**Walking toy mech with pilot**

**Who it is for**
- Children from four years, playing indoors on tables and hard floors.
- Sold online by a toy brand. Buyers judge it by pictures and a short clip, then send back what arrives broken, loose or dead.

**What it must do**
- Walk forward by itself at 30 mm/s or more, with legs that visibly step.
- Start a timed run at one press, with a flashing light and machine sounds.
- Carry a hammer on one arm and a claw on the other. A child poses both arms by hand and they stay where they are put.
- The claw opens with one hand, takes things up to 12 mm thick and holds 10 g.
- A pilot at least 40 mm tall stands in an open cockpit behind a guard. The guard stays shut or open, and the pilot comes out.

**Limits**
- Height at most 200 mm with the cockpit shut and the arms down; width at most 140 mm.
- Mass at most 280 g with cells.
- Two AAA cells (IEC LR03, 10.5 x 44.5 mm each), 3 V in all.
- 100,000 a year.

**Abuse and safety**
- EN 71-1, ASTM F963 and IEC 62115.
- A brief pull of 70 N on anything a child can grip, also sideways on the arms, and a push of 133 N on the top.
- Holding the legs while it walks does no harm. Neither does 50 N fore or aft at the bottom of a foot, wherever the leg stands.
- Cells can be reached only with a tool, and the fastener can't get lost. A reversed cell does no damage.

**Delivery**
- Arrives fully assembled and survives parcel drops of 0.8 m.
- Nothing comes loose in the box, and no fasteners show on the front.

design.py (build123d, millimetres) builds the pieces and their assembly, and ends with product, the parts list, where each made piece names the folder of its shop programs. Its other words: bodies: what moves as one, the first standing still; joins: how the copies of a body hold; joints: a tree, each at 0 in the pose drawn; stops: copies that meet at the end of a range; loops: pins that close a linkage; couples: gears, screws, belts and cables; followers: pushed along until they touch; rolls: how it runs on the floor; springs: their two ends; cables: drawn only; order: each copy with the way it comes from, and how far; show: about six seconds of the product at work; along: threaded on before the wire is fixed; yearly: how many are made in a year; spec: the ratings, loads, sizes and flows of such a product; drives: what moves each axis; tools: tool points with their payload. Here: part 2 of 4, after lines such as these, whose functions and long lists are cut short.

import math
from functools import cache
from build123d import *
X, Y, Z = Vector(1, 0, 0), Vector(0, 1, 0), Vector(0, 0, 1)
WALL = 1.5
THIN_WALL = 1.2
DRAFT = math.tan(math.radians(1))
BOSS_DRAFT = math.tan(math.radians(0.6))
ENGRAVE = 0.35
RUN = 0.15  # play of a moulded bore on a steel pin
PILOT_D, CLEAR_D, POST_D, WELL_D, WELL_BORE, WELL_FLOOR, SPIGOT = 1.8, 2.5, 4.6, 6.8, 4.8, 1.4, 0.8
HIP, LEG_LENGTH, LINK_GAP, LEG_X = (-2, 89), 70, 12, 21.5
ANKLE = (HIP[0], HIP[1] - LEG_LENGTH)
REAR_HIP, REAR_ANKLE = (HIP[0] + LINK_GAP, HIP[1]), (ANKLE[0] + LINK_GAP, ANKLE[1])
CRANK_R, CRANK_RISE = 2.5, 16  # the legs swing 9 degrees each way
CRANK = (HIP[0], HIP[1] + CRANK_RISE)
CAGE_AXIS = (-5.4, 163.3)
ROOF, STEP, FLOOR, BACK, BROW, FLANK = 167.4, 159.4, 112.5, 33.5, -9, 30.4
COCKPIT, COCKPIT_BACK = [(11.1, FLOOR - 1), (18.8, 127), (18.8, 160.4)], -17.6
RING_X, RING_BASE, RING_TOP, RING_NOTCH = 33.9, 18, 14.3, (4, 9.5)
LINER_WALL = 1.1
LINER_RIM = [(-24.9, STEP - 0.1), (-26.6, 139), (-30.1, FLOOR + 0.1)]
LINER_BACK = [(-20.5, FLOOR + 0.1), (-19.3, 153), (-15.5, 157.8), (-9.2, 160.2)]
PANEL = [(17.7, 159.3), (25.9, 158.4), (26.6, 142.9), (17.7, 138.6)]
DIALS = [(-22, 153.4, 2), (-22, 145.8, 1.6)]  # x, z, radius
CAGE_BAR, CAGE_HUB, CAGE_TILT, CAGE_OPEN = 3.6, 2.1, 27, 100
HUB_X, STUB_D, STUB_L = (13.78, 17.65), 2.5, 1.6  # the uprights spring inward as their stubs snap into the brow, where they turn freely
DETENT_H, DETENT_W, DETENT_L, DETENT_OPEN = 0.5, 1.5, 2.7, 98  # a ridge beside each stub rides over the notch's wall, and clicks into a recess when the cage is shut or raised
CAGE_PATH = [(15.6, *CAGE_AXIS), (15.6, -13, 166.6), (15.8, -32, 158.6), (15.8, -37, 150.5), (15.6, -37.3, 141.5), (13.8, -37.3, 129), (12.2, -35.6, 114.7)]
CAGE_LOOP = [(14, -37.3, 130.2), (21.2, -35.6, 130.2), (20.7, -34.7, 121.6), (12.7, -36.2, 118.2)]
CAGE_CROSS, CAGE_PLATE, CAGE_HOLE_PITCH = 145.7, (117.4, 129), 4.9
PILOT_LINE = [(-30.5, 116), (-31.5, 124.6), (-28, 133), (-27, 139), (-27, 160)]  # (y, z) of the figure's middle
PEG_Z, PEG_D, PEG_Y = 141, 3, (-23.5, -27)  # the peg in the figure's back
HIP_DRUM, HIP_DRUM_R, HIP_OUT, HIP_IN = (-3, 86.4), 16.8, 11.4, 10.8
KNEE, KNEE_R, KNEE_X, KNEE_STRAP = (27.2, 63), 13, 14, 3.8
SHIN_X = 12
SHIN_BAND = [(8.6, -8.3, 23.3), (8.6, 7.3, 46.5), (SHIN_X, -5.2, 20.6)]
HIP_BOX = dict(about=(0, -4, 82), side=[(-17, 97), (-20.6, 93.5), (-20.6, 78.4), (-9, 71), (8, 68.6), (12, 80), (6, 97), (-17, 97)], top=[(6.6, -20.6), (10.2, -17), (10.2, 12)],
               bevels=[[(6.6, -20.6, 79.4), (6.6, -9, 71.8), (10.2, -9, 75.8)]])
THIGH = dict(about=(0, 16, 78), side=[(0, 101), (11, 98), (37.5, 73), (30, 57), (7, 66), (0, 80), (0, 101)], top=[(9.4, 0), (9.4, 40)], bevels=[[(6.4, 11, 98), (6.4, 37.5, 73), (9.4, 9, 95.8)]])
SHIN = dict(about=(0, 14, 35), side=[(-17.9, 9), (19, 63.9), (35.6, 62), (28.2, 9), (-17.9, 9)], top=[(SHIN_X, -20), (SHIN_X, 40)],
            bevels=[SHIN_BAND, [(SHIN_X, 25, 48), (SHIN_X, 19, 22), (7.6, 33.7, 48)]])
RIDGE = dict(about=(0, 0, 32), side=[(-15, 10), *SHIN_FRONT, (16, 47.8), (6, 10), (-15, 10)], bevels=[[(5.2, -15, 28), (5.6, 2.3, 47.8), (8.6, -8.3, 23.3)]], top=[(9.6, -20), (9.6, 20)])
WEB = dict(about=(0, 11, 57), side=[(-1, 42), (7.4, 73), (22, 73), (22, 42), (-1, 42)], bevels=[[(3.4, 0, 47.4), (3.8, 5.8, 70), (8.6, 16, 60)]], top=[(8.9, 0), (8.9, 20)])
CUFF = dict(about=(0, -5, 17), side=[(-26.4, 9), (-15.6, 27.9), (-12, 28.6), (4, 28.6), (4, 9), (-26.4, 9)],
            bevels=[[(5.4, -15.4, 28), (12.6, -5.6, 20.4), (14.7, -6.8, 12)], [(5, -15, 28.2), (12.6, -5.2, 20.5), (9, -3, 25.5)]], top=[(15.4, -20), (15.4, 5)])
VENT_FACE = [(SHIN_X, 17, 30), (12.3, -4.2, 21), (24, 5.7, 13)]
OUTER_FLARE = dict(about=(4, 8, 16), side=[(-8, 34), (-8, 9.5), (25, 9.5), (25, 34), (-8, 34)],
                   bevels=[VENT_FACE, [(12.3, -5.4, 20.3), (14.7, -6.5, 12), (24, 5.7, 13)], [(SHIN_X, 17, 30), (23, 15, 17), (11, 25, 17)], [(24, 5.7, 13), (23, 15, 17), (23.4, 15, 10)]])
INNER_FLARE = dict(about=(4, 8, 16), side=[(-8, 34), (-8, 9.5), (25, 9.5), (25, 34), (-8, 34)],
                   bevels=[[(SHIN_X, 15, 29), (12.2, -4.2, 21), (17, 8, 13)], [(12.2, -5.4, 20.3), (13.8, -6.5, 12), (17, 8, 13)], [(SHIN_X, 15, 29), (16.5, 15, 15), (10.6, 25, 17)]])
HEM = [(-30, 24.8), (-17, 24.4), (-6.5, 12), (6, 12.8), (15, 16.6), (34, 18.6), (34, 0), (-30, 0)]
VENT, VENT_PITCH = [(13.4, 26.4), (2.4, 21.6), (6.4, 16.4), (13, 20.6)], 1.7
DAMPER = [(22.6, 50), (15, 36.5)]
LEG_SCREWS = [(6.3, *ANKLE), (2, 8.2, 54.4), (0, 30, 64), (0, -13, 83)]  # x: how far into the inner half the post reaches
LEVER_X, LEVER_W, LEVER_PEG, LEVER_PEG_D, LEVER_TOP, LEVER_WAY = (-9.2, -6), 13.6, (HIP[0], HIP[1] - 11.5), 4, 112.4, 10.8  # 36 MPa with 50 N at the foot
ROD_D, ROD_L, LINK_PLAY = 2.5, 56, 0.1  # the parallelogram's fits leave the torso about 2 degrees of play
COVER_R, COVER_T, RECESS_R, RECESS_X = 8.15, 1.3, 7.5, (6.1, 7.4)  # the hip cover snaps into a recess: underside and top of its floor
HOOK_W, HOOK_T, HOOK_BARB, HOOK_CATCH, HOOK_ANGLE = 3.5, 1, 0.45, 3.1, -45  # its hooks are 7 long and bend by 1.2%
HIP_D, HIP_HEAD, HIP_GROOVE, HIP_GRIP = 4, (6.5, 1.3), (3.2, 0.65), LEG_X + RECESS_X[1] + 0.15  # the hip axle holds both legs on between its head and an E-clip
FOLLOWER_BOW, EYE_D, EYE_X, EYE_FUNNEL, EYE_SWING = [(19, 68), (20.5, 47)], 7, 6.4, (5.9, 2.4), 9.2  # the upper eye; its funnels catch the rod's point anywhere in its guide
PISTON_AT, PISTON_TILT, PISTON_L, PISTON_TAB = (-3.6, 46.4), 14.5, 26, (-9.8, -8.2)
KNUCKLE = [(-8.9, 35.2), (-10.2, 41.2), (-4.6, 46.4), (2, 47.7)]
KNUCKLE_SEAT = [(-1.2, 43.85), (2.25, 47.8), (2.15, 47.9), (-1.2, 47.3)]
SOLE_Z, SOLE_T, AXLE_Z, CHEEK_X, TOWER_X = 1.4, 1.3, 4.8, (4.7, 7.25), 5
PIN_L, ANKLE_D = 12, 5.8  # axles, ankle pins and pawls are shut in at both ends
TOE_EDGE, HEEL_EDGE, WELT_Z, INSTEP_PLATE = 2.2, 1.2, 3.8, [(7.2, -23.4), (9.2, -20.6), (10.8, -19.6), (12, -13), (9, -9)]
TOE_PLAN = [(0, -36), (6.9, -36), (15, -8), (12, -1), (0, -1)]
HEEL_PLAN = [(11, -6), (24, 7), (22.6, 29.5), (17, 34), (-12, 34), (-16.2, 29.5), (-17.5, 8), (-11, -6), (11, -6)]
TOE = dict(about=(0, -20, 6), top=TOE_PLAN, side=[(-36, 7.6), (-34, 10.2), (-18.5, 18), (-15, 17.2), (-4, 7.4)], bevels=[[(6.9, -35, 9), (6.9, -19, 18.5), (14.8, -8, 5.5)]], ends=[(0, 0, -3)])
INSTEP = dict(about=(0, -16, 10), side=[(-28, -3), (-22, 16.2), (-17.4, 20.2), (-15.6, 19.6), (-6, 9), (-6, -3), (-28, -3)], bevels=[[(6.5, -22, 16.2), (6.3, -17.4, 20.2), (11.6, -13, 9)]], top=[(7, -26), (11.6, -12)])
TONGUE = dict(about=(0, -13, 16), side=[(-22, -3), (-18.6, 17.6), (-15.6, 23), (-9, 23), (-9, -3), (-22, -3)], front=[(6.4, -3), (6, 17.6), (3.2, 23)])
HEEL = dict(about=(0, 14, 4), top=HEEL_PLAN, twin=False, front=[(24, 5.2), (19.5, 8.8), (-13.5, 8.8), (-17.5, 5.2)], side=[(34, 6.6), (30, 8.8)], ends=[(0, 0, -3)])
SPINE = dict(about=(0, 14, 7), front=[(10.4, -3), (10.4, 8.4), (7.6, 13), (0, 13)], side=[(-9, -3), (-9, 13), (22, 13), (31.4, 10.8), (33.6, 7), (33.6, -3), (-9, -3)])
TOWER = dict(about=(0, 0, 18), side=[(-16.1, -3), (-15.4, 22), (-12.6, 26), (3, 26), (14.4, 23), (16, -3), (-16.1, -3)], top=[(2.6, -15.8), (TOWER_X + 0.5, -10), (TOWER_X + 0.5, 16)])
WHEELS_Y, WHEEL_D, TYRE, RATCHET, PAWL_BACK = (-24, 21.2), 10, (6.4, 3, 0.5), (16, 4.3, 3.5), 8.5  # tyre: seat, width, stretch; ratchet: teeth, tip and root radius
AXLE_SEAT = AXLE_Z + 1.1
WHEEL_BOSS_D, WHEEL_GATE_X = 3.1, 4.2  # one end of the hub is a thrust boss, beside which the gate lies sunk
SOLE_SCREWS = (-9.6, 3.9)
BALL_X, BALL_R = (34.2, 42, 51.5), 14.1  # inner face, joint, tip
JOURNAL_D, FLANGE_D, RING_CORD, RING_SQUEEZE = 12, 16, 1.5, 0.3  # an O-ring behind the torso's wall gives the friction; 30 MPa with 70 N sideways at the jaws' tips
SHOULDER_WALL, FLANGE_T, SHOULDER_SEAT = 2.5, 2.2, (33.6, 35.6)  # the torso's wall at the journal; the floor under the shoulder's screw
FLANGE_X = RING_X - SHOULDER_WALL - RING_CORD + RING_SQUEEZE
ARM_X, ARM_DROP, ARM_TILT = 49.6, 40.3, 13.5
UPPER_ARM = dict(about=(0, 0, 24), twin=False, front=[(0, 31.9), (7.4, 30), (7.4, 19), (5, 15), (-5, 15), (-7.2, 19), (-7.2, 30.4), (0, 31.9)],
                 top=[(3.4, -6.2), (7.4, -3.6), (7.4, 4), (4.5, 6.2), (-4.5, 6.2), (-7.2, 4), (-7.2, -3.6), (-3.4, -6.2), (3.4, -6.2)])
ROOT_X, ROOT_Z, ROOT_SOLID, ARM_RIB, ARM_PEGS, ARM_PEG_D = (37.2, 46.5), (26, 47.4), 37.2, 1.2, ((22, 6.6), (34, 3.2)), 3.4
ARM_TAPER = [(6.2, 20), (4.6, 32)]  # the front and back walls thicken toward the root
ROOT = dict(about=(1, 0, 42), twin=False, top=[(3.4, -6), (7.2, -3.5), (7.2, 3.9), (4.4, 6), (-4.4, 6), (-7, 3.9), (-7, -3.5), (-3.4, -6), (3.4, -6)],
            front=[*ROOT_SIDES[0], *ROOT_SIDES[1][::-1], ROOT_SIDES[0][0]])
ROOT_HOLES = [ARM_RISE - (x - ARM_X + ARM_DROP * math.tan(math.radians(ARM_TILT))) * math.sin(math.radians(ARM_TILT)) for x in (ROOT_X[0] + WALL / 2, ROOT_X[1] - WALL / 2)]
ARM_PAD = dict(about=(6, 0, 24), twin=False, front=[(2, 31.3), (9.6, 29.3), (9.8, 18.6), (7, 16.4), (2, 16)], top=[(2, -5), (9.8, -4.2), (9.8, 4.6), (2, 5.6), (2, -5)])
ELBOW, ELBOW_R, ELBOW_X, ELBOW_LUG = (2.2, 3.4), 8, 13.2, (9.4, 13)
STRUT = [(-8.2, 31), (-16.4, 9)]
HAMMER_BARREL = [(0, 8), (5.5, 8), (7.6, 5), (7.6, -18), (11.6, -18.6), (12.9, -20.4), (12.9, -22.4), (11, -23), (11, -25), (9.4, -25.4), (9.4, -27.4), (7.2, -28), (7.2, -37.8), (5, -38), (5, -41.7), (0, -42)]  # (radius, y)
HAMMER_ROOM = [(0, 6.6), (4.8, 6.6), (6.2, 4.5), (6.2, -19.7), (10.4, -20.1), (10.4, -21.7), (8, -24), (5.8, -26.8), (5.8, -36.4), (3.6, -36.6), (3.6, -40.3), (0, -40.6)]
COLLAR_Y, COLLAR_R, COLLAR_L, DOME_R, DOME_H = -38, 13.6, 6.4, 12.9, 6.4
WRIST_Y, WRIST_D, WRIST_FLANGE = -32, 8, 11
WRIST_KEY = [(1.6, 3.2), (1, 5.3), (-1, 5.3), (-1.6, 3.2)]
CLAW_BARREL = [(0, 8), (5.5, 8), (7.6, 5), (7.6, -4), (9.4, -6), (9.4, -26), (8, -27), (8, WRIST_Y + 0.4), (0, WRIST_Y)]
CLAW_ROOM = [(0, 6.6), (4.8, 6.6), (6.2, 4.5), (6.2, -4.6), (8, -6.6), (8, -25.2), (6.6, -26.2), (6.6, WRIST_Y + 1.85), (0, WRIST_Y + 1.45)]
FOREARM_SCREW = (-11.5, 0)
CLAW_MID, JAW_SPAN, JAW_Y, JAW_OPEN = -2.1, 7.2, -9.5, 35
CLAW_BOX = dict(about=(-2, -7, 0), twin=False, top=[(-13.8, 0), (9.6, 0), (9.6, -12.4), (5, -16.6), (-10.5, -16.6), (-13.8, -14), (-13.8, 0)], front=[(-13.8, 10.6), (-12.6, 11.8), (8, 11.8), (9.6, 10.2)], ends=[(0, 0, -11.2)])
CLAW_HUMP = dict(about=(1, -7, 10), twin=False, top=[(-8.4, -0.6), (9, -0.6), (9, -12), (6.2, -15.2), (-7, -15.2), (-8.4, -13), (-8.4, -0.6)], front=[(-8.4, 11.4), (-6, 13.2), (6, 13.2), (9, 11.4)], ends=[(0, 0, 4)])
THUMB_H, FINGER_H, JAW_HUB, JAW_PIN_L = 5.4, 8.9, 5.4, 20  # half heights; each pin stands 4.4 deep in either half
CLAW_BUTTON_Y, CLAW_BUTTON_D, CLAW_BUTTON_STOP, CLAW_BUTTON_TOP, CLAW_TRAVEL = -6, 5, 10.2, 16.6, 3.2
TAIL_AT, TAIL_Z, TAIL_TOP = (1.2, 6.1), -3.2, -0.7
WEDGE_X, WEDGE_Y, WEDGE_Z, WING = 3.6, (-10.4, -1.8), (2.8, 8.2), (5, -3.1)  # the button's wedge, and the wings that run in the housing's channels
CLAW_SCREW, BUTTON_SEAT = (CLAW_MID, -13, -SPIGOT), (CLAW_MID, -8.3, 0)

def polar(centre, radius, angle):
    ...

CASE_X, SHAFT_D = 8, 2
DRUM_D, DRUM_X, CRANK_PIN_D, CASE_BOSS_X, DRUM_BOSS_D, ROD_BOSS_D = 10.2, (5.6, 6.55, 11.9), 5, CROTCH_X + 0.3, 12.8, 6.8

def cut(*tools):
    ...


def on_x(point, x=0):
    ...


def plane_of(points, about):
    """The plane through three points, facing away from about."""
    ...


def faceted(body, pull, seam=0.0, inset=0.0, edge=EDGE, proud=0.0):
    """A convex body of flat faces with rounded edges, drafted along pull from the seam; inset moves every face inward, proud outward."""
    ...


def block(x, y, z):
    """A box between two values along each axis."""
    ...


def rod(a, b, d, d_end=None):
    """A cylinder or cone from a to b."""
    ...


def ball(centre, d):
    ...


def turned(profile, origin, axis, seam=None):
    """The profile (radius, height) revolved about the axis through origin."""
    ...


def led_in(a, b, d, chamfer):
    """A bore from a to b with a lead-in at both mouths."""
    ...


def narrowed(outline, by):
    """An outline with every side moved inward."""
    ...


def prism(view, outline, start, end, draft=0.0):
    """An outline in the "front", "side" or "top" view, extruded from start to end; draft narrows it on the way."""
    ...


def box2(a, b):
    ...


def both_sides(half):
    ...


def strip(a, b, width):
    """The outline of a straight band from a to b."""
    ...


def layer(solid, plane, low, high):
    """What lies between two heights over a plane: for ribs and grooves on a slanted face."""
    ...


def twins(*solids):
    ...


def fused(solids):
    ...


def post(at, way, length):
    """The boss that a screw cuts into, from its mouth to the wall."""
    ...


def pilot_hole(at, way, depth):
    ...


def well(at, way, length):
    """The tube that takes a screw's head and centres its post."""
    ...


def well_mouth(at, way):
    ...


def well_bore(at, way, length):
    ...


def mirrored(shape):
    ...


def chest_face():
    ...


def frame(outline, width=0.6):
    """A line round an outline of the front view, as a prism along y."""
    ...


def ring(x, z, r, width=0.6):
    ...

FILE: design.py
def liner_tub(inset):
    """The cockpit's outline, open at top and bottom."""
    (x0, z0), (x1, z1), (x2, _) = COCKPIT
    return prism("front", narrowed(both_sides([(x0 - 6 * (x1 - x0) / (z1 - z0), z0 - 6), (x1, z1), (x2, 170)]), inset), -32.4, -5, 1.2 * BOSS_DRAFT)


def liner_room(grow=0.0):
    back = [(y + grow, z - grow * (k > 0)) for k, (y, z) in enumerate(LINER_BACK)]
    return liner_tub(0.1 + LINER_WALL - grow) & prism("side", [(-36, FLOOR - 3), (back[0][0], FLOOR - 3), *back, (back[3][0], 165), (-36, 165)], -20, 20)


def make_cockpit_liner():
    face = chest_face()
    behind = [(y + 0.9, z - 0.7 * (k > 0)) for k, (y, z) in enumerate(LINER_BACK)]
    wall = plane_of([on_x(LINER_BACK[0]), on_x(LINER_BACK[1]), on_x(LINER_BACK[0], 1)], (0, 0, 140))
    with BuildPart() as liner:
        add(prism("side", [*LINER_RIM, (behind[0][0] + 0.3, FLOOR + 0.3), (behind[1][0] + 0.3, behind[1][1]), (behind[2][0], behind[2][1] - 0.2), (behind[3][0] - 0.7, behind[3][1] - 0.6), LINER_BACK[3]], -20, 20))
        add(liner_tub(0.1), mode=Mode.INTERSECT)
        cut(liner_room())
        cut(prism("front", both_sides([(6.4, FLOOR - 1), (4, FLOOR + 2.6)]), -22, -17))
        # Side panels: dials on the right, louvres on the left
        add(twins(layer(prism("front", PANEL, -40, 0), face, 0, 1.3)))
        dials = [frame([(-19.6, 156.8), (-24.6, 156.2), (-25.1, 143.9), (-19.6, 141.3)]), *[ring(*dial) for dial in DIALS], prism("front", box2((-24.6, -19.9), (149.3, 149.9)), -40, 0)]
        louvres = [prism("front", outline, -40, 0) for outline in ([(19.6, 157), (24.6, 156), (24.6, 153.6), (19.6, 153.6)], *[box2((19.6, 24.8), (z, z + 2.4)) for z in (149.6, 145.7)], [(19.6, 144.2), (25, 144.2), (25, 143.4), (19.6, 140.8)])]
        cut(*[layer(mark, face, 1.3 - ENGRAVE, 2) for mark in dials + louvres])
        for x, z, r in DIALS:
            at = face.intersect(Axis((x, 0, z), Y)) + face.z_dir * 1.3
            add(layer(ball(at - face.z_dir * (0.75 * (r - 0.7)), 2.5 * (r - 0.7)), face, 1.25, 3))
        # Instruments on the back wall
        marks = [frame(both_sides([(5.5, 143), (8, 147), (6.5, 152)]), 0.9), *twins(ring(11.6, 150.2, 2.2, 0.9), frame([(10, 145), (14.5, 146), (14.5, 132), (10, 129)], 0.9), frame(box2((2, 8.5), (117, 126)), 0.9))]
        add([layer(mark, wall, -0.2, 0.4) for mark in marks])
        add([layer(bar, wall, -0.2, 0.3) for z in (118.9, 121, 123.1) for bar in twins(prism("front", box2((2.5, 8), (z, z + 1)), -40, 0))])
        slope = plane_of([on_x(LINER_BACK[1]), on_x(LINER_BACK[2]), on_x(LINER_BACK[1], 1)], (0, 0, 140))
        marks = [*twins(prism("front", strip((13.6, 153.4), (12.6, 157.2), 0.9), -40, 0), prism("front", strip((5.6, 153.4), (4, 156.9), 0.9), -40, 0)), prism("front", box2((-12.9, 12.9), (156.6, 157.4)), -40, 0), ring(-9.2, 154.8, 1.4, 0.8)]
        add(layer(fused(marks), slope, -0.2, 0.3))
        add(turned([(0, -19.4), (1.9, -19.4), (1.8, PEG_Y[0]), (PEG_D / 2, PEG_Y[0]), (PEG_D / 2, PEG_Y[1] + 0.4), (PEG_D / 2 - 0.4, PEG_Y[1]), (0, PEG_Y[1])], (0, 0, PEG_Z), Y))
    return liner.part


def cage_point(z):
    """The middle of the left upright at height z."""
    a, b = next((Vector(a), Vector(b)) for a, b in zip(CAGE_PATH[2:], CAGE_PATH[3:]) if b[2] <= z)
    return a + (b - a) * ((z - a.Z) / (b.Z - a.Z))


def make_cage():
    pull = Vector(0, -1, 0).rotate(Axis.X, -CAGE_TILT)
    low, high = (cage_point(z) for z in CAGE_PLATE)
    across = lambda p, d: rod((-p.X, p.Y, p.Z), p, d)
    with BuildPart() as upright:
        with BuildLine() as path:
            FilletPolyline(*CAGE_PATH, radius=4)
        with BuildSketch(Plane(path.line @ 0, z_dir=path.line % 0)):
            Circle(CAGE_BAR / 2)
        sweep()
        add(rod(*[on_x(CAGE_AXIS, v) for v in HUB_X], 2 * CAGE_HUB))
        root = on_x(CAGE_AXIS) - pull.cross(X) * CAGE_HUB
        web = [on_x(CAGE_AXIS), root, root + pull * 11 - pull.cross(X) * 0.25, Vector(CAGE_PATH[1])]
        web = prism("side", [(p.Y, p.Z) for p in web], HUB_X[0] - 1, HUB_X[1])  # runs the hub's underside into the bend
        add(web.split(Plane(on_x(CAGE_AXIS, HUB_X[0]), z_dir=X + pull * DRAFT)).split(Plane(on_x(CAGE_AXIS, HUB_X[1]), z_dir=X + pull * DRAFT), Keep.BOTTOM))
        sleeve = [(0, -4.3), (1.5, -4.3), (2.2, -3.6), (2.2, 3.6), (1.5, 4.3), (0, 4.3)]
        add([turned(sleeve, cage_point(CAGE_CROSS), cage_point(CAGE_CROSS + 1) - cage_point(CAGE_CROSS)), ball(CAGE_PATH[-1], CAGE_BAR + 0.2)])
        with BuildLine() as loop:
            FilletPolyline(*CAGE_LOOP, radius=1.7)
        with BuildSketch(Plane(loop.line @ 0, z_dir=loop.line % 0)):
            Circle(1.35)
        sweep(path=loop.line)
        add(turned([(0, -0.5), (STUB_D / 2, -0.5), (STUB_D / 2, STUB_L - 0.3), (STUB_D / 2 - 0.4, STUB_L), (0, STUB_L)], on_x(CAGE_AXIS, HUB_X[1]), X))
        flank = [(HUB_X[1] - 1, DETENT_W / 2), (HUB_X[1], DETENT_W / 2), (HUB_X[1] + DETENT_H, DETENT_W / 2 - DETENT_H)]
        add(Location(on_x(CAGE_AXIS), (-CAGE_TILT, 0, 0)) * prism("front", flank + [(x, -z) for x, z in reversed(flank)], 0, -DETENT_L, BOSS_DRAFT))
    with BuildPart() as cage:
        add(twins(upright.part))
        add([across(cage_point(CAGE_CROSS), 3.4), across(high, 3), across(low, 2.4)])
        plate = Plane(low - X * low.X, x_dir=X, z_dir=X.cross(high - low).normalized())
        rise = math.hypot(high.Y - low.Y, high.Z - low.Z)
        with BuildSketch(plate):
            Polygon(*both_sides([(low.X, 0), (high.X, rise)]), align=None)
        extrude(amount=0.6, both=True)
        with BuildSketch(plate):
            rim = narrowed(both_sides([(low.X, 0), (high.X, rise)]), 0.5)
            Polygon(*rim, align=None)
            Polygon(*narrowed(rim, 2), align=None, mode=Mode.SUBTRACT)
        extrude(amount=1, dir=pull)
        spots = [(k * CAGE_HOLE_PITCH, 6.4) for k in (-1.5, -0.5, 0.5, 1.5)] + [(k * CAGE_HOLE_PITCH, 4) for k in (-1, 0, 1)]
        cut(*[rod(p - pull * 1.6, p + pull * 1.6, 1.4) for p in map(plate.from_local_coords, spots)])
    return cage.part


def pilot_at(x, z, forward=0.0):
    """A point of the figure, from its middle line."""
    (y0, z0), (y1, z1) = next(((a, b) for a, b in zip(PILOT_LINE, PILOT_LINE[1:]) if z <= b[1]))
    return Vector(x, y0 + (y1 - y0) * (z - z0) / (z1 - z0) - forward, z)


def make_pilot():
    y = PILOT_LINE[-1][0]
    shoulder, elbow, fist = pilot_at(10.2, 147.6), pilot_at(11.6, 139), pilot_at(13.4, 130.4)
    hip, knee, ankle = pilot_at(3.6, 133.6), pilot_at(6.6, 124.6), pilot_at(7.2, 116)
    chest = dict(about=(0, y, 144), front=[(0, 151), (8.4, 150), (7.6, 143), (4.8, 137), (0, 135)], side=[(y, 152), (y - 4.4, 147.5), (y - 4.4, 142), (y - 3, 135), (y + 3, 135), (y + 3.6, 148), (y, 152)])
    helmet = dict(about=(0, y - 1, 154), front=[(0, 159.6), (3, 159.2), (3.9, 155), (3.2, 149.5), (0, 148.6)], side=[(y - 3.4, 159.4), (y - 5, 156), (y - 5, 149), (y + 3.4, 149), (y + 3.6, 157), (y + 2, 159.4)])
    visor = dict(about=(0, y - 4, 154), front=[(0, 156.8), (3.1, 156.8), (2.9, 153), (1, 149.4), (0, 149.4)], top=[(0, y - 6), (1.4, y - 5.8), (3.1, y - 4.2)], ends=[(0, y - 2, 0)])
    boot = dict(about=(ankle.X, -32, 114), twin=False, top=[(5.5, -38), (9.3, -38), (9.8, ankle.Y), (9.4, -27.6), (5.2, -27.6), (4.9, ankle.Y), (5.5, -38)], side=[(-38, 115.1), (ankle.Y, 116.2), (-27.6, 116)], ends=[(0, 0, FLOOR + 0.12)])
    with BuildPart() as pilot:
        add([faceted(chest, -Y, y, edge=2.2), faceted(helmet, -Y, y, edge=2.6)])
        add([faceted(visor, -Y, y - 2, edge=0.8), rod(pilot_at(0, 139.5), pilot_at(0, 132.4), 7, 6.4), rod(pilot_at(-3.4, 134.4), pilot_at(3.4, 134.4), 6)])
        limbs = [ball(shoulder, 6), rod(shoulder, elbow, 4.6, 3.8), ball(elbow, 4.3), rod(elbow, fist, 4, 3.2), ball(fist, 4.6),
                 ball(hip, 6.6), rod(hip, knee, 6.2, 4.6), ball(knee, 5), ball(knee - Y * 1.4, 3.6), rod(knee, ankle, 4.6, 3.9), faceted(boot, -Y, ankle.Y, edge=1.2)]
        add(twins(fused(limbs)))
        # Harness and buckle
        straps = prism("front", strip((6.4, 149), (-4.6, 140.4), 1.5), y - 6, y - 1) & faceted(chest, -Y, y, edge=2.2).moved(Location((0, -0.45, 0)))
        add([*twins(straps), prism("front", both_sides([(1, 136), (2, 140.6)]), y - 2, y - 4.4)])
        # Cored from behind
        cut(prism("front", both_sides([(3.6, 144.4), (4.8, 147.6)]), y + 5, y - 1.4, DRAFT), rod((0, y + 5, 154.4), (0, y - 2.4, 154.4), 3.6, 3.3),
            rod((0, y + 5, 134.4), (0, y - 1.6, 134.4), 3, 2.8), rod((0, y + 5, PEG_Z), (0, PEG_Y[1] - 0.8, PEG_Z), PEG_D + 0.2))
    return pilot.part


# Legs. Both halves are drawn with their outside toward +x; the inner half is then mirrored

@cache
def leg_skin(outer, inset=0.0):
    """The outer body of a leg's outer or inner half."""
    side = HIP_OUT if outer else HIP_IN
    drum = [(0, -3), (HIP_DRUM_R + 0.1 - inset, -3), (HIP_DRUM_R - 0.15 - inset, side - 3.4 - 0.4 * inset), (HIP_DRUM_R - 0.6 - inset, side - 2.4 - 0.6 * inset), (HIP_DRUM_R - 3 - 0.4 * inset, side - inset), (0, side - inset)]
    knee = [(0, -3), (KNEE_R + 0.1 - inset, -3), (KNEE_R - 0.15 - inset, KNEE_X - 3.4 - 0.3 * inset), (KNEE_R - 2 - 0.6 * inset, KNEE_X - inset), (0, KNEE_X - inset)]
    bodies = [faceted(body, X, 0, inset, 0.7) for body in (HIP_BOX, THIGH, SHIN, RIDGE, WEB, CUFF, OUTER_FLARE if outer else INNER_FLARE)]
    if not inset:
        strap = turned([(r + ENGRAVE * (r > 0), x + ENGRAVE * (x > 0)) for r, x in knee], on_x(KNEE), X, Z)
        bodies.append(strap & prism("side", box2((KNEE[0] - 15, KNEE[0] + 15), (KNEE[1] - KNEE_STRAP, KNEE[1] + KNEE_STRAP)), -4, 16, DRAFT))
    return fused([*bodies, turned(drum, on_x(HIP_DRUM), X, Y), turned(knee, on_x(KNEE), X, -Y)])


def leg_notches(outer):
    """Openings that run in from the seam: the hem, the piston's sockets and the lever's way."""
    top = piston_place() * Location((0, 0, PISTON_L))
    notches = [prism("side", HEM, -1, 30, -BOSS_DRAFT), rod(top.position - piston_way() * 5.6, top.position + piston_way() * 0.2, 8.2), piston_place() * block((-1, 2.2), (-3.5, 3.5), (PISTON_TAB[0] - 0.1, PISTON_TAB[1] + 0.1))]
    notches.append(prism("side", KNUCKLE_SEAT, -1, 5.8))
    return notches if outer else notches + [prism("side", box2((HIP[0] - LEVER_W / 2 - 0.2, HIP[0] + LEVER_W / 2 + 0.2), (96.8, 106)), -1, 13)]


def hip_recess():
    """The cover's seat, the room under it for the axle's head or clip, and the notch where a blade prises it out."""
    seat = HIP_OUT - COVER_T
    room = turned([(0, RECESS_X[1]), (RECESS_R - 0.03, RECESS_X[1]), (RECESS_R, seat), (COVER_R + RUN, seat), (COVER_R + RUN + 0.05, HIP_OUT + 1), (0, HIP_OUT + 1)], on_x(HIP_DRUM), X)
    notch = prism("side", strip(polar(HIP_DRUM, 7, HOOK_ANGLE), polar(HIP_DRUM, COVER_R + 0.7, HOOK_ANGLE), 3), HIP_OUT + 1, seat - 0.4, DRAFT)
    return room + notch + hook_band(5.6, RECESS_R - 0.1, HOOK_W + 0.6, HOOK_CATCH, RECESS_X[1] + 0.1)


def hook_band(inner, outer, width, x0, x1):
    """Two pieces of a ring, where the cover's hooks lie."""
    band = prism("side", strip(polar(HIP_DRUM, 10, HOOK_ANGLE), polar(HIP_DRUM, -10, HOOK_ANGLE), width), 0, 12, -BOSS_DRAFT)
    return turned([(inner, x0), (outer, x0), (outer + 0.05, x1), (inner, x1)], on_x(HIP_DRUM), X) & band


def make_hip_cover():
    """A disc with two hooks, whose backs slope so that a blade can prise it out; z is outward."""
    seat, catch, r = HIP_OUT - COVER_T, HOOK_CATCH - 0.05, RECESS_R - 0.12
    with BuildPart() as cover:
        with BuildSketch(Plane.XY.offset(seat)):
            Circle(COVER_R)
        extrude(amount=COVER_T)
        chamfer(cover.edges().sort_by(Axis.Z)[-1], 0.3)
        hook = [(r - HOOK_T - 0.05, seat), (r, seat), (r, catch + 0.05), (r + HOOK_BARB, catch - 0.18), (r + HOOK_BARB, catch - 0.4), (r - 0.15, catch - 1.8), (r - HOOK_T + 0.1, catch - 1.8)]
        add(turned(hook, (0, 0, 0), Z, Y) & prism("top", box2((-9, 9), (-HOOK_W / 2, HOOK_W / 2)), seat, 0, BOSS_DRAFT))
    return cover.part


def eye_guide(width, end):
    """The path of the follower's eye through the inner half of a leg."""
    with BuildPart() as guide:
        with BuildSketch(Plane.YZ.offset(EYE_X - 3)):
            with BuildLine() as swing:
                CenterArc(HIP, LINK_GAP, -EYE_SWING, 2 * EYE_SWING)
            SlotArc(swing.line.edge(), width)
        extrude(amount=end - EYE_X + 3, taper=-0.6)
    return guide.part

def leg_half(outer):
    inner, side = leg_skin(outer, WALL / 2), HIP_OUT if outer else HIP_IN
    spots, collar = [Vector(p) for p in LEG_SCREWS], rod(on_x(ANKLE, TOWER_X + 0.5), on_x(ANKLE, 20), ANKLE_D + 1.8, ANKLE_D + 2.1)
    with BuildPart() as half:
        add(leg_skin(outer))
        cut(leg_skin(outer, WALL), block((-40, 0), (-50, 60), (0, 120)))
        # Ribbed pad on the hip, rim of the hip cover, mock damper
        add([prism("side", [(-20, z), (-21.2, z + 0.15), (-21.2, z + 0.95), (-20, z + 1.1)], 0, 4.6, DRAFT) for z in (80.2 + 1.4 * k for k in range(9))] + [prism("side", box2((-20.8, -20), (79.6, 93)), 0, 5.2, DRAFT)])
        if outer:
            add(turned([(8.6, side - 0.4), (9, side + 0.7), (10.6, side + 0.7), (11.4, side - 0.4)], on_x(HIP_DRUM), X))
        top, eye = DAMPER
        add([prism("side", strip(top, eye, 4.6), SHIN_X - 0.9, SHIN_X + 1.2, 0.25), rod(on_x(eye, SHIN_X - 0.6), on_x(eye, SHIN_X + 1.9), 6.6, 5.4), rod(on_x(top, SHIN_X - 0.9), on_x(top, SHIN_X + 1.5), 5.4, 4.4)])
        down = (Vector(eye) - Vector(top)).normalized()
        add([prism("side", strip(*[tuple(Vector(top) + down * t) for t in (k, k + 1)], 4), SHIN_X + 0.2, SHIN_X + 1.6, 0.2) for k in (4, 6, 8)])
        y, z = REAR_ANKLE
        add(prism("side", box2((y - 0.65, y + 0.55), (z - 2.6, z + 2.6)), PIN_L / 2 + 0.3, 24, -BOSS_DRAFT) & inner)  # keeps the ankle pin in
        # Boss of the knee, seams and rivets
        band = plane_of(SHIN_BAND, SHIN["about"])
        ridge = plane_of(RIDGE["bevels"][0], RIDGE["about"])
        add(turned([(0, KNEE_X - 0.2), (6.6, KNEE_X - 0.2), (6.1, KNEE_X + 0.7), (0, KNEE_X + 0.7)], on_x(KNEE), X) & block((0, 20), (0, 50), (40, KNEE[1] + KNEE_STRAP - 0.8)))
        cut(layer(prism("side", strip((6.9, 46.2), (3.6, 47), 0.6), 0, 20), ridge, -ENGRAVE, 0.3), prism("side", strip((12.6, 30.6), (9.8, 29.4), 0.6), SHIN_X - 0.5, SHIN_X + 0.1))
        cut(rod(on_x(eye, SHIN_X + 1.5), on_x(eye, SHIN_X + 3), 3),
            layer(prism("side", strip((6.6, 46.4), (10.2, 43.8), 0.6), 0, 20), band, -ENGRAVE, 1), *[layer(rod(on_x(p), on_x(p, 20), 1.5), band, -ENGRAVE, 1) for p in ((6.9, 42), (5.4, 39.6))])
        if outer:
            face = plane_of(VENT_FACE, OUTER_FLARE["about"])
            slots = [prism("side", strip((-4 + VENT_PITCH * k, 29), (9.6 + VENT_PITCH * k, 14), 0.7), 0, 30) & prism("side", VENT, 0, 30) for k in range(1, 9)]
            cut(layer(prism("side", narrowed(VENT, -0.4), 0, 30), face, -0.2, 1))
            cut(*[layer(slot, face, -0.55, 1) for slot in slots])
            # Posts for the screws, the hip axle and the lever's peg
            mouths = [Vector(-at.X, at.Y, at.Z) for at in spots]
            clip = inner + block((-9, 0.1), (-30, 40), (10, 100))
            bosses = [post(at, X, 24) for at in mouths] + [collar, rod(on_x(ANKLE, -TOWER_X - 0.35), on_x(ANKLE, TOWER_X + 1), ANKLE_D - 0.14, ANKLE_D + 0.1)]
            bosses += [rod(on_x(p, LEVER_X[1] + 0.05), on_x(p, 12), d + 2.6, d + 3) for p, d in ((HIP, HIP_D), (LEVER_PEG, LEVER_PEG_D))]
            add([boss & clip for boss in bosses] + [rod(on_x(HIP_DRUM, RECESS_X[0]), on_x(HIP_DRUM, side - 0.7), 18.6, 18.8), hook_band(RECESS_R - 0.6, RECESS_R + 1.4, HOOK_W + 0.4, HOOK_CATCH, RECESS_X[0] + 0.1)])
            cut(*[pilot_hole(at, X, depth) for at, depth in zip(mouths, (17.5, 7.1, 12.4, 9.8))], hip_recess())
            cut(rod(on_x(HIP, -7), on_x(HIP, 8), HIP_D + 0.38, HIP_D + LINK_PLAY), rod(on_x(LEVER_PEG, -7), on_x(LEVER_PEG, 5.6), LEVER_PEG_D + RUN, LEVER_PEG_D - 0.1))
        else:
            clip = inner + block((-1, 0.1), (-30, 40), (10, 100))
            add([well(at, -X, 20) & clip for at in spots] + [collar & clip, rod(on_x(LEVER_PEG, side - 1), on_x(LEVER_PEG, 3.6), LEVER_PEG_D, LEVER_PEG_D - 0.12)])
            cut(*[well_bore(at, -X, 20) for at in spots])
            cut(*[well_mouth(at, -X) for at in spots], led_in(on_x(HIP, side - WALL), on_x(HIP, side), HIP_D + LINK_PLAY, 0.3))
            # Guide that keeps the follower's eye in the rod's way while the leg is put on
            add(eye_guide(EYE_D + 2.5, side - 0.8))
            cut(eye_guide(EYE_D + 0.5, side + 1))
        cut(*leg_notches(outer))
    return half.part


def make_left_outer_leg():
    return leg_half(True)


def make_right_outer_leg():
    return mirrored(leg_half(True))


def make_left_inner_leg():
    return mirrored(leg_half(False))


def make_right_inner_leg():
    return leg_half(False)


def piston_place():
    return Location(on_x(PISTON_AT), (-PISTON_TILT, 0, 0))


def piston_way():
    return Z.rotate(Axis.X, -PISTON_TILT)


def on_piston(point):
    """A point (y, z) of the leg, in the piston's own frame."""
    return tuple((piston_place().inverse() * Location(on_x(point))).position)[1:]


def make_piston():
    """A mock ram with its knuckle; its head and a tab are caught between the leg's halves."""
    foot, nose, crown, heel = (on_piston(p) for p in KNUCKLE)
    rings = [p for z in (8, 9.3, 10.6) for p in ((2.6, z), (3.1, z + 0.3), (3.1, z + 0.7), (2.6, z + 1))]
    with BuildPart() as piston:
        with BuildSketch(Plane.YZ):
            with BuildLine():
                ThreePointArc(foot, nose, crown)
                Polyline(crown, heel, foot)
            make_face()
        extrude(amount=6, both=True)
        add(prism("top", both_sides([(5.15, -9), (5.45, 7)]), -15, 5), mode=Mode.INTERSECT)
        cut(prism("side", [(0, 0.1), (3, -0.1), (3, -5), (8, -5), (8, 5), (0, 5)], -4.35, 4.35))
        add(turned([(0, -2), (2.75, -2), (2.75, 7.6), *rings, (3.2, 11.7), (3.9, 12.3), (3.95, PISTON_L - 0.2), (0, PISTON_L)], (0, 0, 0), Z, Y))
        # Cored from behind
        cut(prism("front", box2((-3.9, 3.9), (-8, -2.8)), 6, -2, DRAFT), prism("front", box2((-0.9, 0.9), (1.6, 14)), 5, -1, DRAFT), prism("front", box2((-2.1, 2.1), (13.6, PISTON_L - 1.5)), 5, -1.6, DRAFT))
        add(prism("front", box2((-2, 2), PISTON_TAB), -2, 2.2, BOSS_DRAFT))
    return piston.part


def make_lever():
    """Rocks the leg: keyed to it by the hip axle and a peg, with a slot for the crank pin."""
    (y, low), r, w = LEVER_PEG, LEVER_PEG_D / 2 + 2, LEVER_W / 2
    with BuildPart() as lever:
        with BuildSketch(Plane.YZ.offset(LEVER_X[0])) as outline:
            with BuildLine():
                ThreePointArc((y - r, low), (y, low - r), (y + r, low))
                Polyline((y + r, low), (y + w, HIP[1] - 2), (y + w, LEVER_TOP), (y - w, LEVER_TOP), (y - w, HIP[1] - 2), (y - r, low))
            make_face()
            fillet(outline.vertices().group_by(Axis.Y)[-1], 5)
        extrude(amount=LEVER_X[1] - LEVER_X[0], taper=0.6)
        with BuildSketch(Plane.YZ.offset(LEVER_X[0])):
            with Locations(CRANK):
                SlotCenterToCenter(2 * CRANK_R + 0.4, CRANK_PIN_D + 0.2, rotation=90)
        extrude(amount=LEVER_X[1] - LEVER_X[0], mode=Mode.SUBTRACT)
        chamfer([edge for edge in edges(Select.LAST) if abs(edge.center().X - sum(LEVER_X) / 2) > 1], 0.35)
        cut(*[led_in(on_x(p, LEVER_X[0]), on_x(p, LEVER_X[1]), d + LINK_PLAY, 0.3) for p, d in ((HIP, HIP_D), (LEVER_PEG, LEVER_PEG_D))])
    return lever.part


def make_follower():
    """The second side of the parallelogram that keeps the sole level, bowed to lie inside the leg."""
    with BuildPart() as link:
        with BuildSketch(Plane.YZ):
            with BuildLine() as middle:
                FilletPolyline(REAR_HIP, *FOLLOWER_BOW, REAR_ANKLE, radius=25)
            trace(middle.line, line_width=5.4)
        extrude(amount=1.5, both=True)
        add([turned([(0, -w), (r - 0.08, -w), (r, 0), (r - 0.08, w), (0, w)], on_x(p), X) for p, r, w in ((REAR_HIP, EYE_D / 2, EYE_X), (REAR_ANKLE, 3.1, 3))])
        r, (mouth, depth) = (ROD_D + LINK_PLAY) / 2, EYE_FUNNEL
        cut(turned([(0, -EYE_X), (mouth / 2, -EYE_X), (r, depth - EYE_X), (r, EYE_X - depth), (mouth / 2, EYE_X), (0, EYE_X)], on_x(REAR_HIP), X), led_in(on_x(REAR_ANKLE, -3), on_x(REAR_ANKLE, 3), 2 * r, 0.4))
    return link.part


# Feet, drawn as the left one

@cache
def foot_skin(inset=0.0):
    return fused([faceted(body, Z, SOLE_Z, inset, edge) for body, edge in ((TOE, TOE_EDGE), (INSTEP, 0.8), (TONGUE, 0.6), (HEEL, HEEL_EDGE), (SPINE, 0.8), (TOWER, 0.8))])


def foot_plates():
    """The welt round toe and heel, and the plate over the instep."""
    toe, heel = (faceted(body, Z, SOLE_Z, edge=edge, proud=ENGRAVE) for body, edge in ((TOE, TOE_EDGE), (HEEL, HEEL_EDGE)))
    welt = block((-40, 40), (-50, 50), (0, WELT_Z))
    return [toe & welt, heel & welt, toe & prism("top", both_sides(INSTEP_PLATE), WELT_Z + 1, 22)]


def foot_window():
    """The follower's way into the ankle tower."""
    return prism("top", box2((-3.2, 3.2), (6.6, 17)), 18.5, 30, -BOSS_DRAFT)


def ankle_holes(side):
    """In the tower's outer (side 1) or inner wall: the bore for the leg's tapered peg, and the press fit of the follower's pin."""
    return [rod(on_x(ANKLE, side * 2), on_x(ANKLE, side * 7), ANKLE_D + LINK_PLAY + side * 0.1), rod(on_x(REAR_ANKLE, side * 2), on_x(REAR_ANKLE, side * 7), ROD_D - 0.04),
            rod(on_x(REAR_ANKLE, side * (TOWER_X - 0.2)), on_x(REAR_ANKLE, side * (TOWER_X + 0.5)), ROD_D - 0.1, ROD_D + 0.9)]


def make_left_foot():
    inner, seat = foot_skin(WALL / 2), AXLE_SEAT
    with BuildPart() as foot:
        add([foot_skin(), *foot_plates()])
        cut(foot_skin(WALL), block((-40, 40), (-50, 50), (-10, SOLE_Z)))
        # Ribs that bear on the axles, posts for the sole
        ribs = twins(*[prism("top", box2((CHEEK_X[0], 6.8), (y - 2.5, y + PAWL_BACK + 2)), seat, 22, -BOSS_DRAFT) for y in WHEELS_Y])
        add([s & inner for s in ribs + [post((0, y, seat), Z, 22) for y in SOLE_SCREWS]])
        cut(foot_window(), *ankle_holes(1), *ankle_holes(-1), *[pilot_hole((0, y, seat), Z, 17.5) for y in SOLE_SCREWS])
    return foot.part


def make_right_foot():
    return mirrored(make_left_foot())


def make_left_sole():
    seat, top, end = AXLE_SEAT, SOLE_Z + SOLE_T, PIN_L / 2 + 0.15
    with BuildPart() as sole:
        add([prism("top", narrowed(plan, WALL + 0.3), SOLE_Z, top) for plan in (both_sides(TOE_PLAN[1:-1]), HEEL_PLAN[:-1])])
        add(prism("top", box2((-5.2, 5.2), (TOE_PLAN[0][1] + WALL + 0.4, WHEELS_Y[0] - 6)), SOLE_Z + 0.1, 0.4, 0.3))  # skid under the toe
        for y in WHEELS_Y:
            add(prism("top", box2((-6.6, 6.6), (y - 7, y + 7)), SOLE_Z + 0.1, 0.5, 0.5))
            add(twins(prism("top", box2(CHEEK_X, (y - 3, y + PAWL_BACK + 2.1)), top, seat, DRAFT)))
            cut(block((-CHEEK_X[0], CHEEK_X[0]), (y - 5.3, y + 5.3), (0, top + 1)))
            cut(*[fused([rod((-end, v, AXLE_Z), (end, v, AXLE_Z), SHAFT_D + 0.2), block((-end, end), (v - 1.1, v + 1.1), (AXLE_Z, 8))]) for v in (y, y + PAWL_BACK)])
        add([well((0, y, seat), Z, seat - SOLE_Z - 0.5) for y in SOLE_SCREWS])
        cut(*[well_bore((0, y, seat), Z, 5) for y in SOLE_SCREWS])
        cut(*[well_mouth((0, y, seat), Z) for y in SOLE_SCREWS])
    return sole.part


def make_right_sole():
    return mirrored(make_left_sole())


def make_wheel():
    """Two tyre seats with the ratchet between them; the steep flanks face backward at the top."""
    teeth, tip, root = RATCHET
    pitch = 360 / teeth
    with BuildPart() as wheel:
        with BuildSketch(Plane.YZ):
            Polygon(*[polar((0, 0), r, 45 + k * pitch + a) for k in range(teeth) for r, a in ((root, 0), (tip, 0), (tip, 4))], align=None)
        extrude(amount=1.5, both=True)
        add(turned([(0, -4.5), (TYRE[0] / 2 - 0.3, -4.5), (TYRE[0] / 2, -4.2), (TYRE[0] / 2, WHEEL_GATE_X - 0.3), (TYRE[0] / 2 - 0.3, WHEEL_GATE_X),
                    (WHEEL_BOSS_D / 2, WHEEL_GATE_X), (WHEEL_BOSS_D / 2, 4.5), (0, 4.5)], (0, 0, 0), X))
        cut(rod((-5, 0, 0), (5, 0, 0), SHAFT_D + RUN))
    return wheel.part


def make_tyre():
    with BuildPart() as tyre:
        with BuildSketch(Plane.YZ):
            Circle(WHEEL_D / 2)
            Circle((TYRE[0] - TYRE[2]) / 2, mode=Mode.SUBTRACT)
        extrude(amount=TYRE[1] / 2 - 0.05, both=True)
        fillet(tyre.edges().filter_by(GeomType.CIRCLE).sort_by(SortBy.RADIUS)[-2:], 0.5)
    return tyre.part


def make_pawl():
    """Lies on the ratchet by its weight; its tail meets the sole, so that it can't fall over. Drawn about the wheel's axle."""
    _, tip, root = RATCHET
    with BuildPart() as pawl:
        with BuildSketch(Plane.YZ):
            Polygon(polar((0, 0), root + 0.22, 43.4), polar((0, 0), tip + 0.7, 45), (5.6, 3.6), (PAWL_BACK + 0.8, 0.9), (PAWL_BACK + 2.3, -0.8), (PAWL_BACK + 2.2, -1.4), (PAWL_BACK - 0.8, -0.8), (5, 1.8), align=None)
        extrude(amount=1.25, both=True)
        add(turned([(0, -6), (0.8, -6), (1, -5.8), (1, -4.5), (1.45, -4.5), (1.5, 0), (1.45, 4.5), (1, 4.5), (1, 5.8), (0.8, 6), (0, 6)], (0, PAWL_BACK, 0), X))
    return pawl.part


# Shoulders, about the shoulder's axis, drawn as the left one

def root_seat(face, wall):
    """A boss and two ribs from the ball's wall up to a side of the arm's root."""
    ribs = [prism("side", box2((s * 2.1, s * 3.4), (-8.4, 5)), face, wall, -BOSS_DRAFT) for s in (1, -1)]
    return fused([rod((face, 0, 0), (wall, 0, 0), 7.6, 7.7), *ribs]) & ball_body(WALL / 2)


def ball_body(inset=0.0):
    x0, x1, x2 = BALL_X
    r = BALL_R - inset
    with BuildPart() as body:
        with BuildSketch():
            with BuildLine():
                Polyline((x1, r), (x0 + 1.2 + inset, r - 0.3), (x0 + 0.3 + inset, r - 1.1), (x0 - 0.15 + inset, 0), (x2 - inset, 0))
                Bezier((x2 - inset, 0), (x2 - inset, 0.56 * r), (x1 + 0.6 * (x2 - inset - x1), r - 0.15), (x1, r))
            make_face()
        revolve(axis=Axis.X)
    return body.part.rotate(Axis.X, -90)


def ball_notches():
    """Where the upper arm and its strut leave the ball."""
    return [prism("side", box2((-6.4, 6.4), (-16, -8.9)), 35.4, 53), prism("side", box2((-6.4, 6.4), (-16, -11)), 33, 36), prism("side", box2((-12, 12), (-16, -7.4)), 39.4, 46)]


def ball_seam():
    """The line round the upper scoop."""
    return block((BALL_X[0] - 1, 60), (-20, 20), (7.7, 8.2)) - ball_body(0.25)


def ball_pockets(grow=0.0):
    """Three half-round scoops, each parted by a fin: front, top and back."""
    at = Vector(0, 0, 15.6)
    scoop = rod(at + X * (43.6 - grow), at + X * 53, 12.6 + 2 * grow, 13.2 + 2 * grow)
    if not grow:
        scoop -= prism("top", [(43.4, -1.9), (48.6, 0), (43.4, 1.9)], 4, 20) & ball_body(0.8)
    return [scoop.rotate(Axis.X, a) for a in (-90, 0, 90)]


def make_shoulder_base():
    x0, x1, _ = BALL_X
    neck, back = JOURNAL_D / 2, FLANGE_X - FLANGE_T
    with BuildPart() as base:
        add(ball_body())
        cut(ball_body(WALL), block((x1, 60), (-20, 20), (-20, 20)))
        # Journal and flange that the torso's halves grip, and the seat of the arm
        add(turned([(0, back), (FLANGE_D / 2 - 0.4, back), (FLANGE_D / 2, back + 0.4), (FLANGE_D / 2, FLANGE_X - 0.03), (neck, FLANGE_X), (neck, RING_X + 0.01), (neck + 1.5, RING_X + 0.04), (neck + 1.5, x0 + 0.4), (0, x0 + 0.4)], (0, 0, 0), X))
        add(root_seat(ROOT_X[0] - 0.02, x0))
        cut(rod((back - 0.5, 0, 0), (SHOULDER_SEAT[0], 0, 0), WELL_BORE + 0.2, WELL_BORE), rod((SHOULDER_SEAT[1], 0, 0), (x1, 0, 0), POST_D + 0.16), rod((back, 0, 0), (x1, 0, 0), CLEAR_D))
        cut(*ball_notches(), ball_seam())
    return base.part


def make_shoulder_cap():
    _, x1, x2 = BALL_X
    mouth = Vector(SHOULDER_SEAT[1] + 0.2, 0, 0)
    with BuildPart() as cap:
        add(ball_body())
        cut(ball_body(WALL) - ball_pockets(THIN_WALL), block((30, x1), (-20, 20), (-20, 20)))
        add([post(mouth, X, x2 - mouth.X - 1), root_seat(ROOT_X[1] + 0.02, x2)])
        cut(*ball_pockets(), *ball_notches(), ball_seam(), pilot_hole(mouth, X, x2 - mouth.X - WALL))
    return cap.part


# Arms. Both halves are drawn in the left arm's frame; side 1 is the outer half

def elbow_boss(side, inset=0.0):
    way = X.rotate(Axis.Y, ARM_TILT / 2) * side
    return turned([(0, -2), (ELBOW_R + 1 - inset, -2), (ELBOW_R - 0.5 - inset, ELBOW_X - 4 - 0.3 * inset), (ELBOW_R - 3.4 - 0.6 * inset, ELBOW_X - inset), (0, ELBOW_X - inset)], on_x(ELBOW), way, Y)


@cache
def arm_skin(hammer, side, inset=0.0):
    """The outer body of an arm's half; with an inset, the room in it."""
    barrel, room = (HAMMER_BARREL, HAMMER_ROOM) if hammer else (CLAW_BARREL, CLAW_ROOM)
    neck = [(0, 2), (6.2 - inset, 2), (6.2 - inset, 10.6), *([] if inset else [(7, 10.9), (7, 12.2), (6.2, 12.5), (6.2, 13), (6.8, 13.3), (6.8, 14.3), (5.6, 14.8)]), (5.6 - inset, 18), (0, 18)]
    taper, plug = (dict(side=both_sides(ARM_TAPER)), dict(ends=[(0, 0, ROOT_SOLID - inset)])) if inset else ({}, {})
    bodies = [faceted(body, X * side, 0, inset, 0.8) for body in (UPPER_ARM | taper, ROOT | plug, ARM_PAD | taper)[:2 + (side > 0)]]
    return fused([*bodies, turned(room if inset else barrel, (0, 0, 0), Y, X * -side), turned(neck, (0, 0.4, 0), Z, X * -side), elbow_boss(side, inset)])


def arm_half(hammer, side):
    way, room = X * side, arm_skin(hammer, side, WALL - 0.1)
    with BuildPart() as half:
        add(arm_skin(hammer, side))
        # Lug behind the elbow, and the mock struts
        add([prism("side", [(3, 7), (12.2, 7), (13.2, 16.4), (4, 17)], -side, side * 5.6, 0.05), rod(on_x(ELBOW_LUG, side * 3), on_x(ELBOW_LUG, side * 6.4), 6, 5.4)])
        if side > 0:
            add(prism("side", strip((-5.6, 29), (-3.8, 16), 1.4), 2, 5.9, DRAFT))  # rib down the upper arm
        if hammer:
            add([prism("side", strip(*STRUT, 4.2), -side, side * 2.4, 0.22), prism("side", [(-3, 6), (-3, 29), (-8, 29), (-16, 6)], -side, side * 1.1)])
            add([rod((side * 6.8, y0, z), (side * 6.8, y1, z), d) for z in (2.6, -2.6) for y0, y1, d in ((-4, -10, 3.6), (-9.8, -18.8, 2.6))])
            add([prism("side", box2((COLLAR_Y + 0.4, -26.6), z), 0, side * 10, DRAFT) & rod((0, -20, 0), (0, -40, 0), 17.2) for z in ((-1.3, 1.3), (3.8, 5.8), (-5.8, -3.8))])
        else:
            top, eye = (-7, 27), (-18.6, 12.2)
            middle = tuple((a + b) / 2 for a, b in zip(top, eye))
            add([rod(on_x(top), on_x(middle), 5.4), rod(on_x(middle), on_x(eye), 3.6), ball(on_x(top), 5.6), rod(on_x(eye, -side), on_x(eye, side * 4.2), 6.6, 6.2), prism("side", [(-3, 6), (-3, 26), (-6.6, 26), (-21, 8.4)], -side, side * 1.1)])
            add(rod((side * 5.6, -16, 0), (side * 10.2, -16, 0), 13.4, 12.4))
        cut(room, block((0, -side * 30), (-60, 30), (-30, 60)))
        # Dimples, grille and mock bearings
        axis = X.rotate(Axis.Y, ARM_TILT / 2) * side
        cut(rod(on_x(ELBOW_LUG, side * 5.6), on_x(ELBOW_LUG, side * 7), 3, 3.6), prism("side", box2((7.8, 11.5), (10.4, 15.2)), -side, side * 4.2, DRAFT))
        if side > 0:
            cut(*[rod((9.1, y, z), (11, y, z), 2.5, 2.9) for y in (-1.6, 2) for z in (20.6, 23.9, 27.2)], rod(on_x(ELBOW) + axis * (ELBOW_X - 0.6), on_x(ELBOW) + axis * (ELBOW_X + 0.4), 5, 6.4))
        if not hammer:
            cut(*[block((side * 9.7, side * 12), (y - 0.4, y + 0.4), (-6, 6)) & rod((0, -16, 0), (side * 13, -16, 0), 10.4) for y in (-16 + 1.6 * k for k in range(-2, 3 if side > 0 else 1))])
            cut(rod((0, WRIST_Y - 1, 0), (0, WRIST_Y + 3, 0), WRIST_D + 0.06), prism("front", narrowed(WRIST_KEY, -0.05), WRIST_Y - 1, WRIST_Y + 3))
        # Screws from the inner side, pegs, and the hole for the shoulder's post
        clip = room.moved(Location(way * 0.5)) + block((-1, 1), (-30, 20), (-10, 30))
        spots = [on_x(p) for p in (ELBOW, FOREARM_SCREW)]
        if side > 0:
            add([post(at, X, 14) & clip for at in spots])
            cut(*[pilot_hole(at, X, depth) for at, depth in zip(spots, (10, 5.6))])
        else:
            add([well(at, X, 14) & clip for at in spots])
            cut(*[well_bore(at, X, 16) for at in spots])
            cut(*[well_mouth(at, X) for at in spots])
        z = ARM_PEGS[0][0]
        rib = prism("side", box2((-ARM_RIB / 2, ARM_RIB / 2), (z, ARM_PEGS[1][0] - 1)), 0, side * 12, -BOSS_DRAFT)
        add((rod((0, 0, z), (side * 12, 0, z), ARM_PEG_D + 2, ARM_PEG_D + 2.3) + rib) & arm_skin(hammer, side, WALL / 2))
        if side > 0:
            cut(*[turned([(0, -0.1), (ARM_PEG_D / 2 + 0.4, -0.1), (ARM_PEG_D / 2 + 0.14, 0.3), (ARM_PEG_D / 2 + 0.07, depth), (0, depth)], (0, 0, z), X) for z, depth in ARM_PEGS])
        else:
            add([turned([(0, 0), (ARM_PEG_D / 2, 0), (ARM_PEG_D / 2, 2.3), (ARM_PEG_D / 2 - 0.3, 2.6), (0, 2.6)], (0, 0, z), X) for z, _ in ARM_PEGS])
            cut(*[rod((3, 0, z), (-min(depth, 5), 0, z), 1.6, 1.4) for z, depth in ARM_PEGS])
        z = ROOT_HOLES[side > 0]
        cut(rod((0, 0, z), (side * 9, 0, z), POST_D + 0.75))
    return half.part


def make_hammer_outer_arm():
    return mirrored(arm_half(True, 1))


def make_hammer_inner_arm():
    return mirrored(arm_half(True, -1))


def make_claw_outer_arm():
    return arm_half(False, 1)


def make_claw_inner_arm():
    return arm_half(False, -1)


def make_hammer_collar():
    """A cup whose socket is glued on the barrel's spigot; z is forward."""
    with BuildPart() as collar:
        with BuildSketch(Plane.XZ):
            Polygon((5.1, 0), (COLLAR_R - 0.8, 0), (COLLAR_R - 0.1, 0.7), (COLLAR_R, COLLAR_L), (COLLAR_R - WALL, COLLAR_L), (COLLAR_R - WALL - 0.1, WALL), (6.4, WALL), (6.3, 4), (5.04, 4), align=None)
        revolve()
    return collar.part


def make_hammer_dome():
    spigot = COLLAR_R - WALL - 0.1
    with BuildPart() as dome:
        with BuildSketch(Plane.XZ):
            with BuildLine():
                Bezier((DOME_R, 0), (DOME_R - 0.1, 0.55 * DOME_H), (0.55 * DOME_R, DOME_H), (0, DOME_H))
                Bezier((0, DOME_H - WALL), (0.45 * DOME_R, DOME_H - WALL), (spigot - 1.4, 0.5 * DOME_H), (spigot - 1.3, 0))
                Line((0, DOME_H), (0, DOME_H - WALL))
                Polyline((spigot - 1.3, 0), (spigot - 1.2, -2.5), (spigot - 0.3, -2.5), (spigot, -2.1), (spigot + 0.03, 0), (DOME_R, 0))
            make_face()
        revolve()
    return dome.part


# Claw

def jaw_pivot(side):
    return CLAW_MID + side * JAW_SPAN, JAW_Y


@cache
def claw_skin(side, inset=0.0):
    return fused([faceted(body, Z * side, 0, inset, 1.2) for body in (CLAW_BOX, CLAW_HUMP)[:1 + (side > 0)]])


def jaw_windows(side):
    plans = [(box2((-16, CLAW_MID - 3.9), (-18, -6.4)), THUMB_H), (box2((CLAW_MID + 3.9, 12), (-18, -7.6)), FINGER_H)]
    return [prism("top", plan, -side, side * (height + 0.3), DRAFT) for plan, height in plans]


def claw_half(side):
    way, at = Z * side, Vector(CLAW_SCREW)
    inner = claw_skin(side, WALL / 2)
    with BuildPart() as half:
        add(claw_skin(side))
        # Wrist: a keyed neck and a flange that the forearm's halves shut in
        add(turned([(0, -0.5), (WRIST_D / 2, -0.5), (WRIST_D / 2, 1.9), (WRIST_FLANGE / 2, 2), (WRIST_FLANGE / 2, 3.2), (0, 3.5)], (0, 0, 0), Y, -way))
        if side > 0:
            add(prism("front", WRIST_KEY, -0.5, 2.4).rotate(Axis.Y, -ARM_TILT))
        cut(claw_skin(side, WALL), block((-20, 20), (-20, 10), (0, -side * 20)), rod((0, -2, 0), (0, 4, 0), WRIST_D - 2 * WALL), *jaw_windows(side))
        for x, y in map(jaw_pivot, (1, -1)):
            mouth, r = Vector(x, y, side * (JAW_HUB + 0.15)), SHAFT_D / 2 + 0.03
            add(rod(mouth, mouth + way * 8, 4.4, 4.6) & inner)
            cut(turned([(0, -0.1), (r + 0.4, -0.1), (r, 0.3), (r, JAW_PIN_L / 2 - JAW_HUB), (0, JAW_PIN_L / 2 - JAW_HUB)], mouth, way))
        if side > 0:
            add(post(at, Z, 16) & (inner + block((-9, 5), (-16, -9), (-3, 0))))
            # A collar guides the button's stem and stops it all round; two channels guide its wings
            stem = Vector(CLAW_MID, CLAW_BUTTON_Y, CLAW_BUTTON_STOP)
            (x, y), gap = WING, 0.12
            channel = [(WEDGE_X + 0.25, y - gap), (x + gap, y - gap), (x + gap, -1), (x + gap + 1.3, -1), (x + gap + 1.3, y - gap - 1.3), (WEDGE_X + 0.25, y - gap - 1.3)]
            add([rod(stem, stem + Z * 2.2, CLAW_BUTTON_D + 2.8), *[prism("top", [(CLAW_MID + s * u, v) for u, v in channel], 12.5, 0.4, BOSS_DRAFT) & inner for s in (1, -1)]])
            cut(pilot_hole(at, Z, 11), led_in(stem, stem + Z * 4, CLAW_BUTTON_D + 0.2, 0.3))
        else:
            stop = BUTTON_SPRING[4] - CLAW_TRAVEL  # the peg of the button's spring ends the stroke
            add([well(at, Z, 12) & inner, turned([(0, -10.2), (1.5, -10.2), (1.4, 0), (0.95, 0), (0.85, stop), (0, stop)], BUTTON_SEAT, Z)])
            cut(well_bore(at, Z, 12))
            cut(well_mouth(at, Z))
    return half.part


def make_claw_top():
    return claw_half(1)


def make_claw_bottom():
    return claw_half(-1)


def jaw_tail(side):
    x, y = -side * TAIL_AT[0], TAIL_AT[1] + 1.5
    return [(side * 1.4, 0), (x + side * 1.5, y), (x, y), (x, 0)]
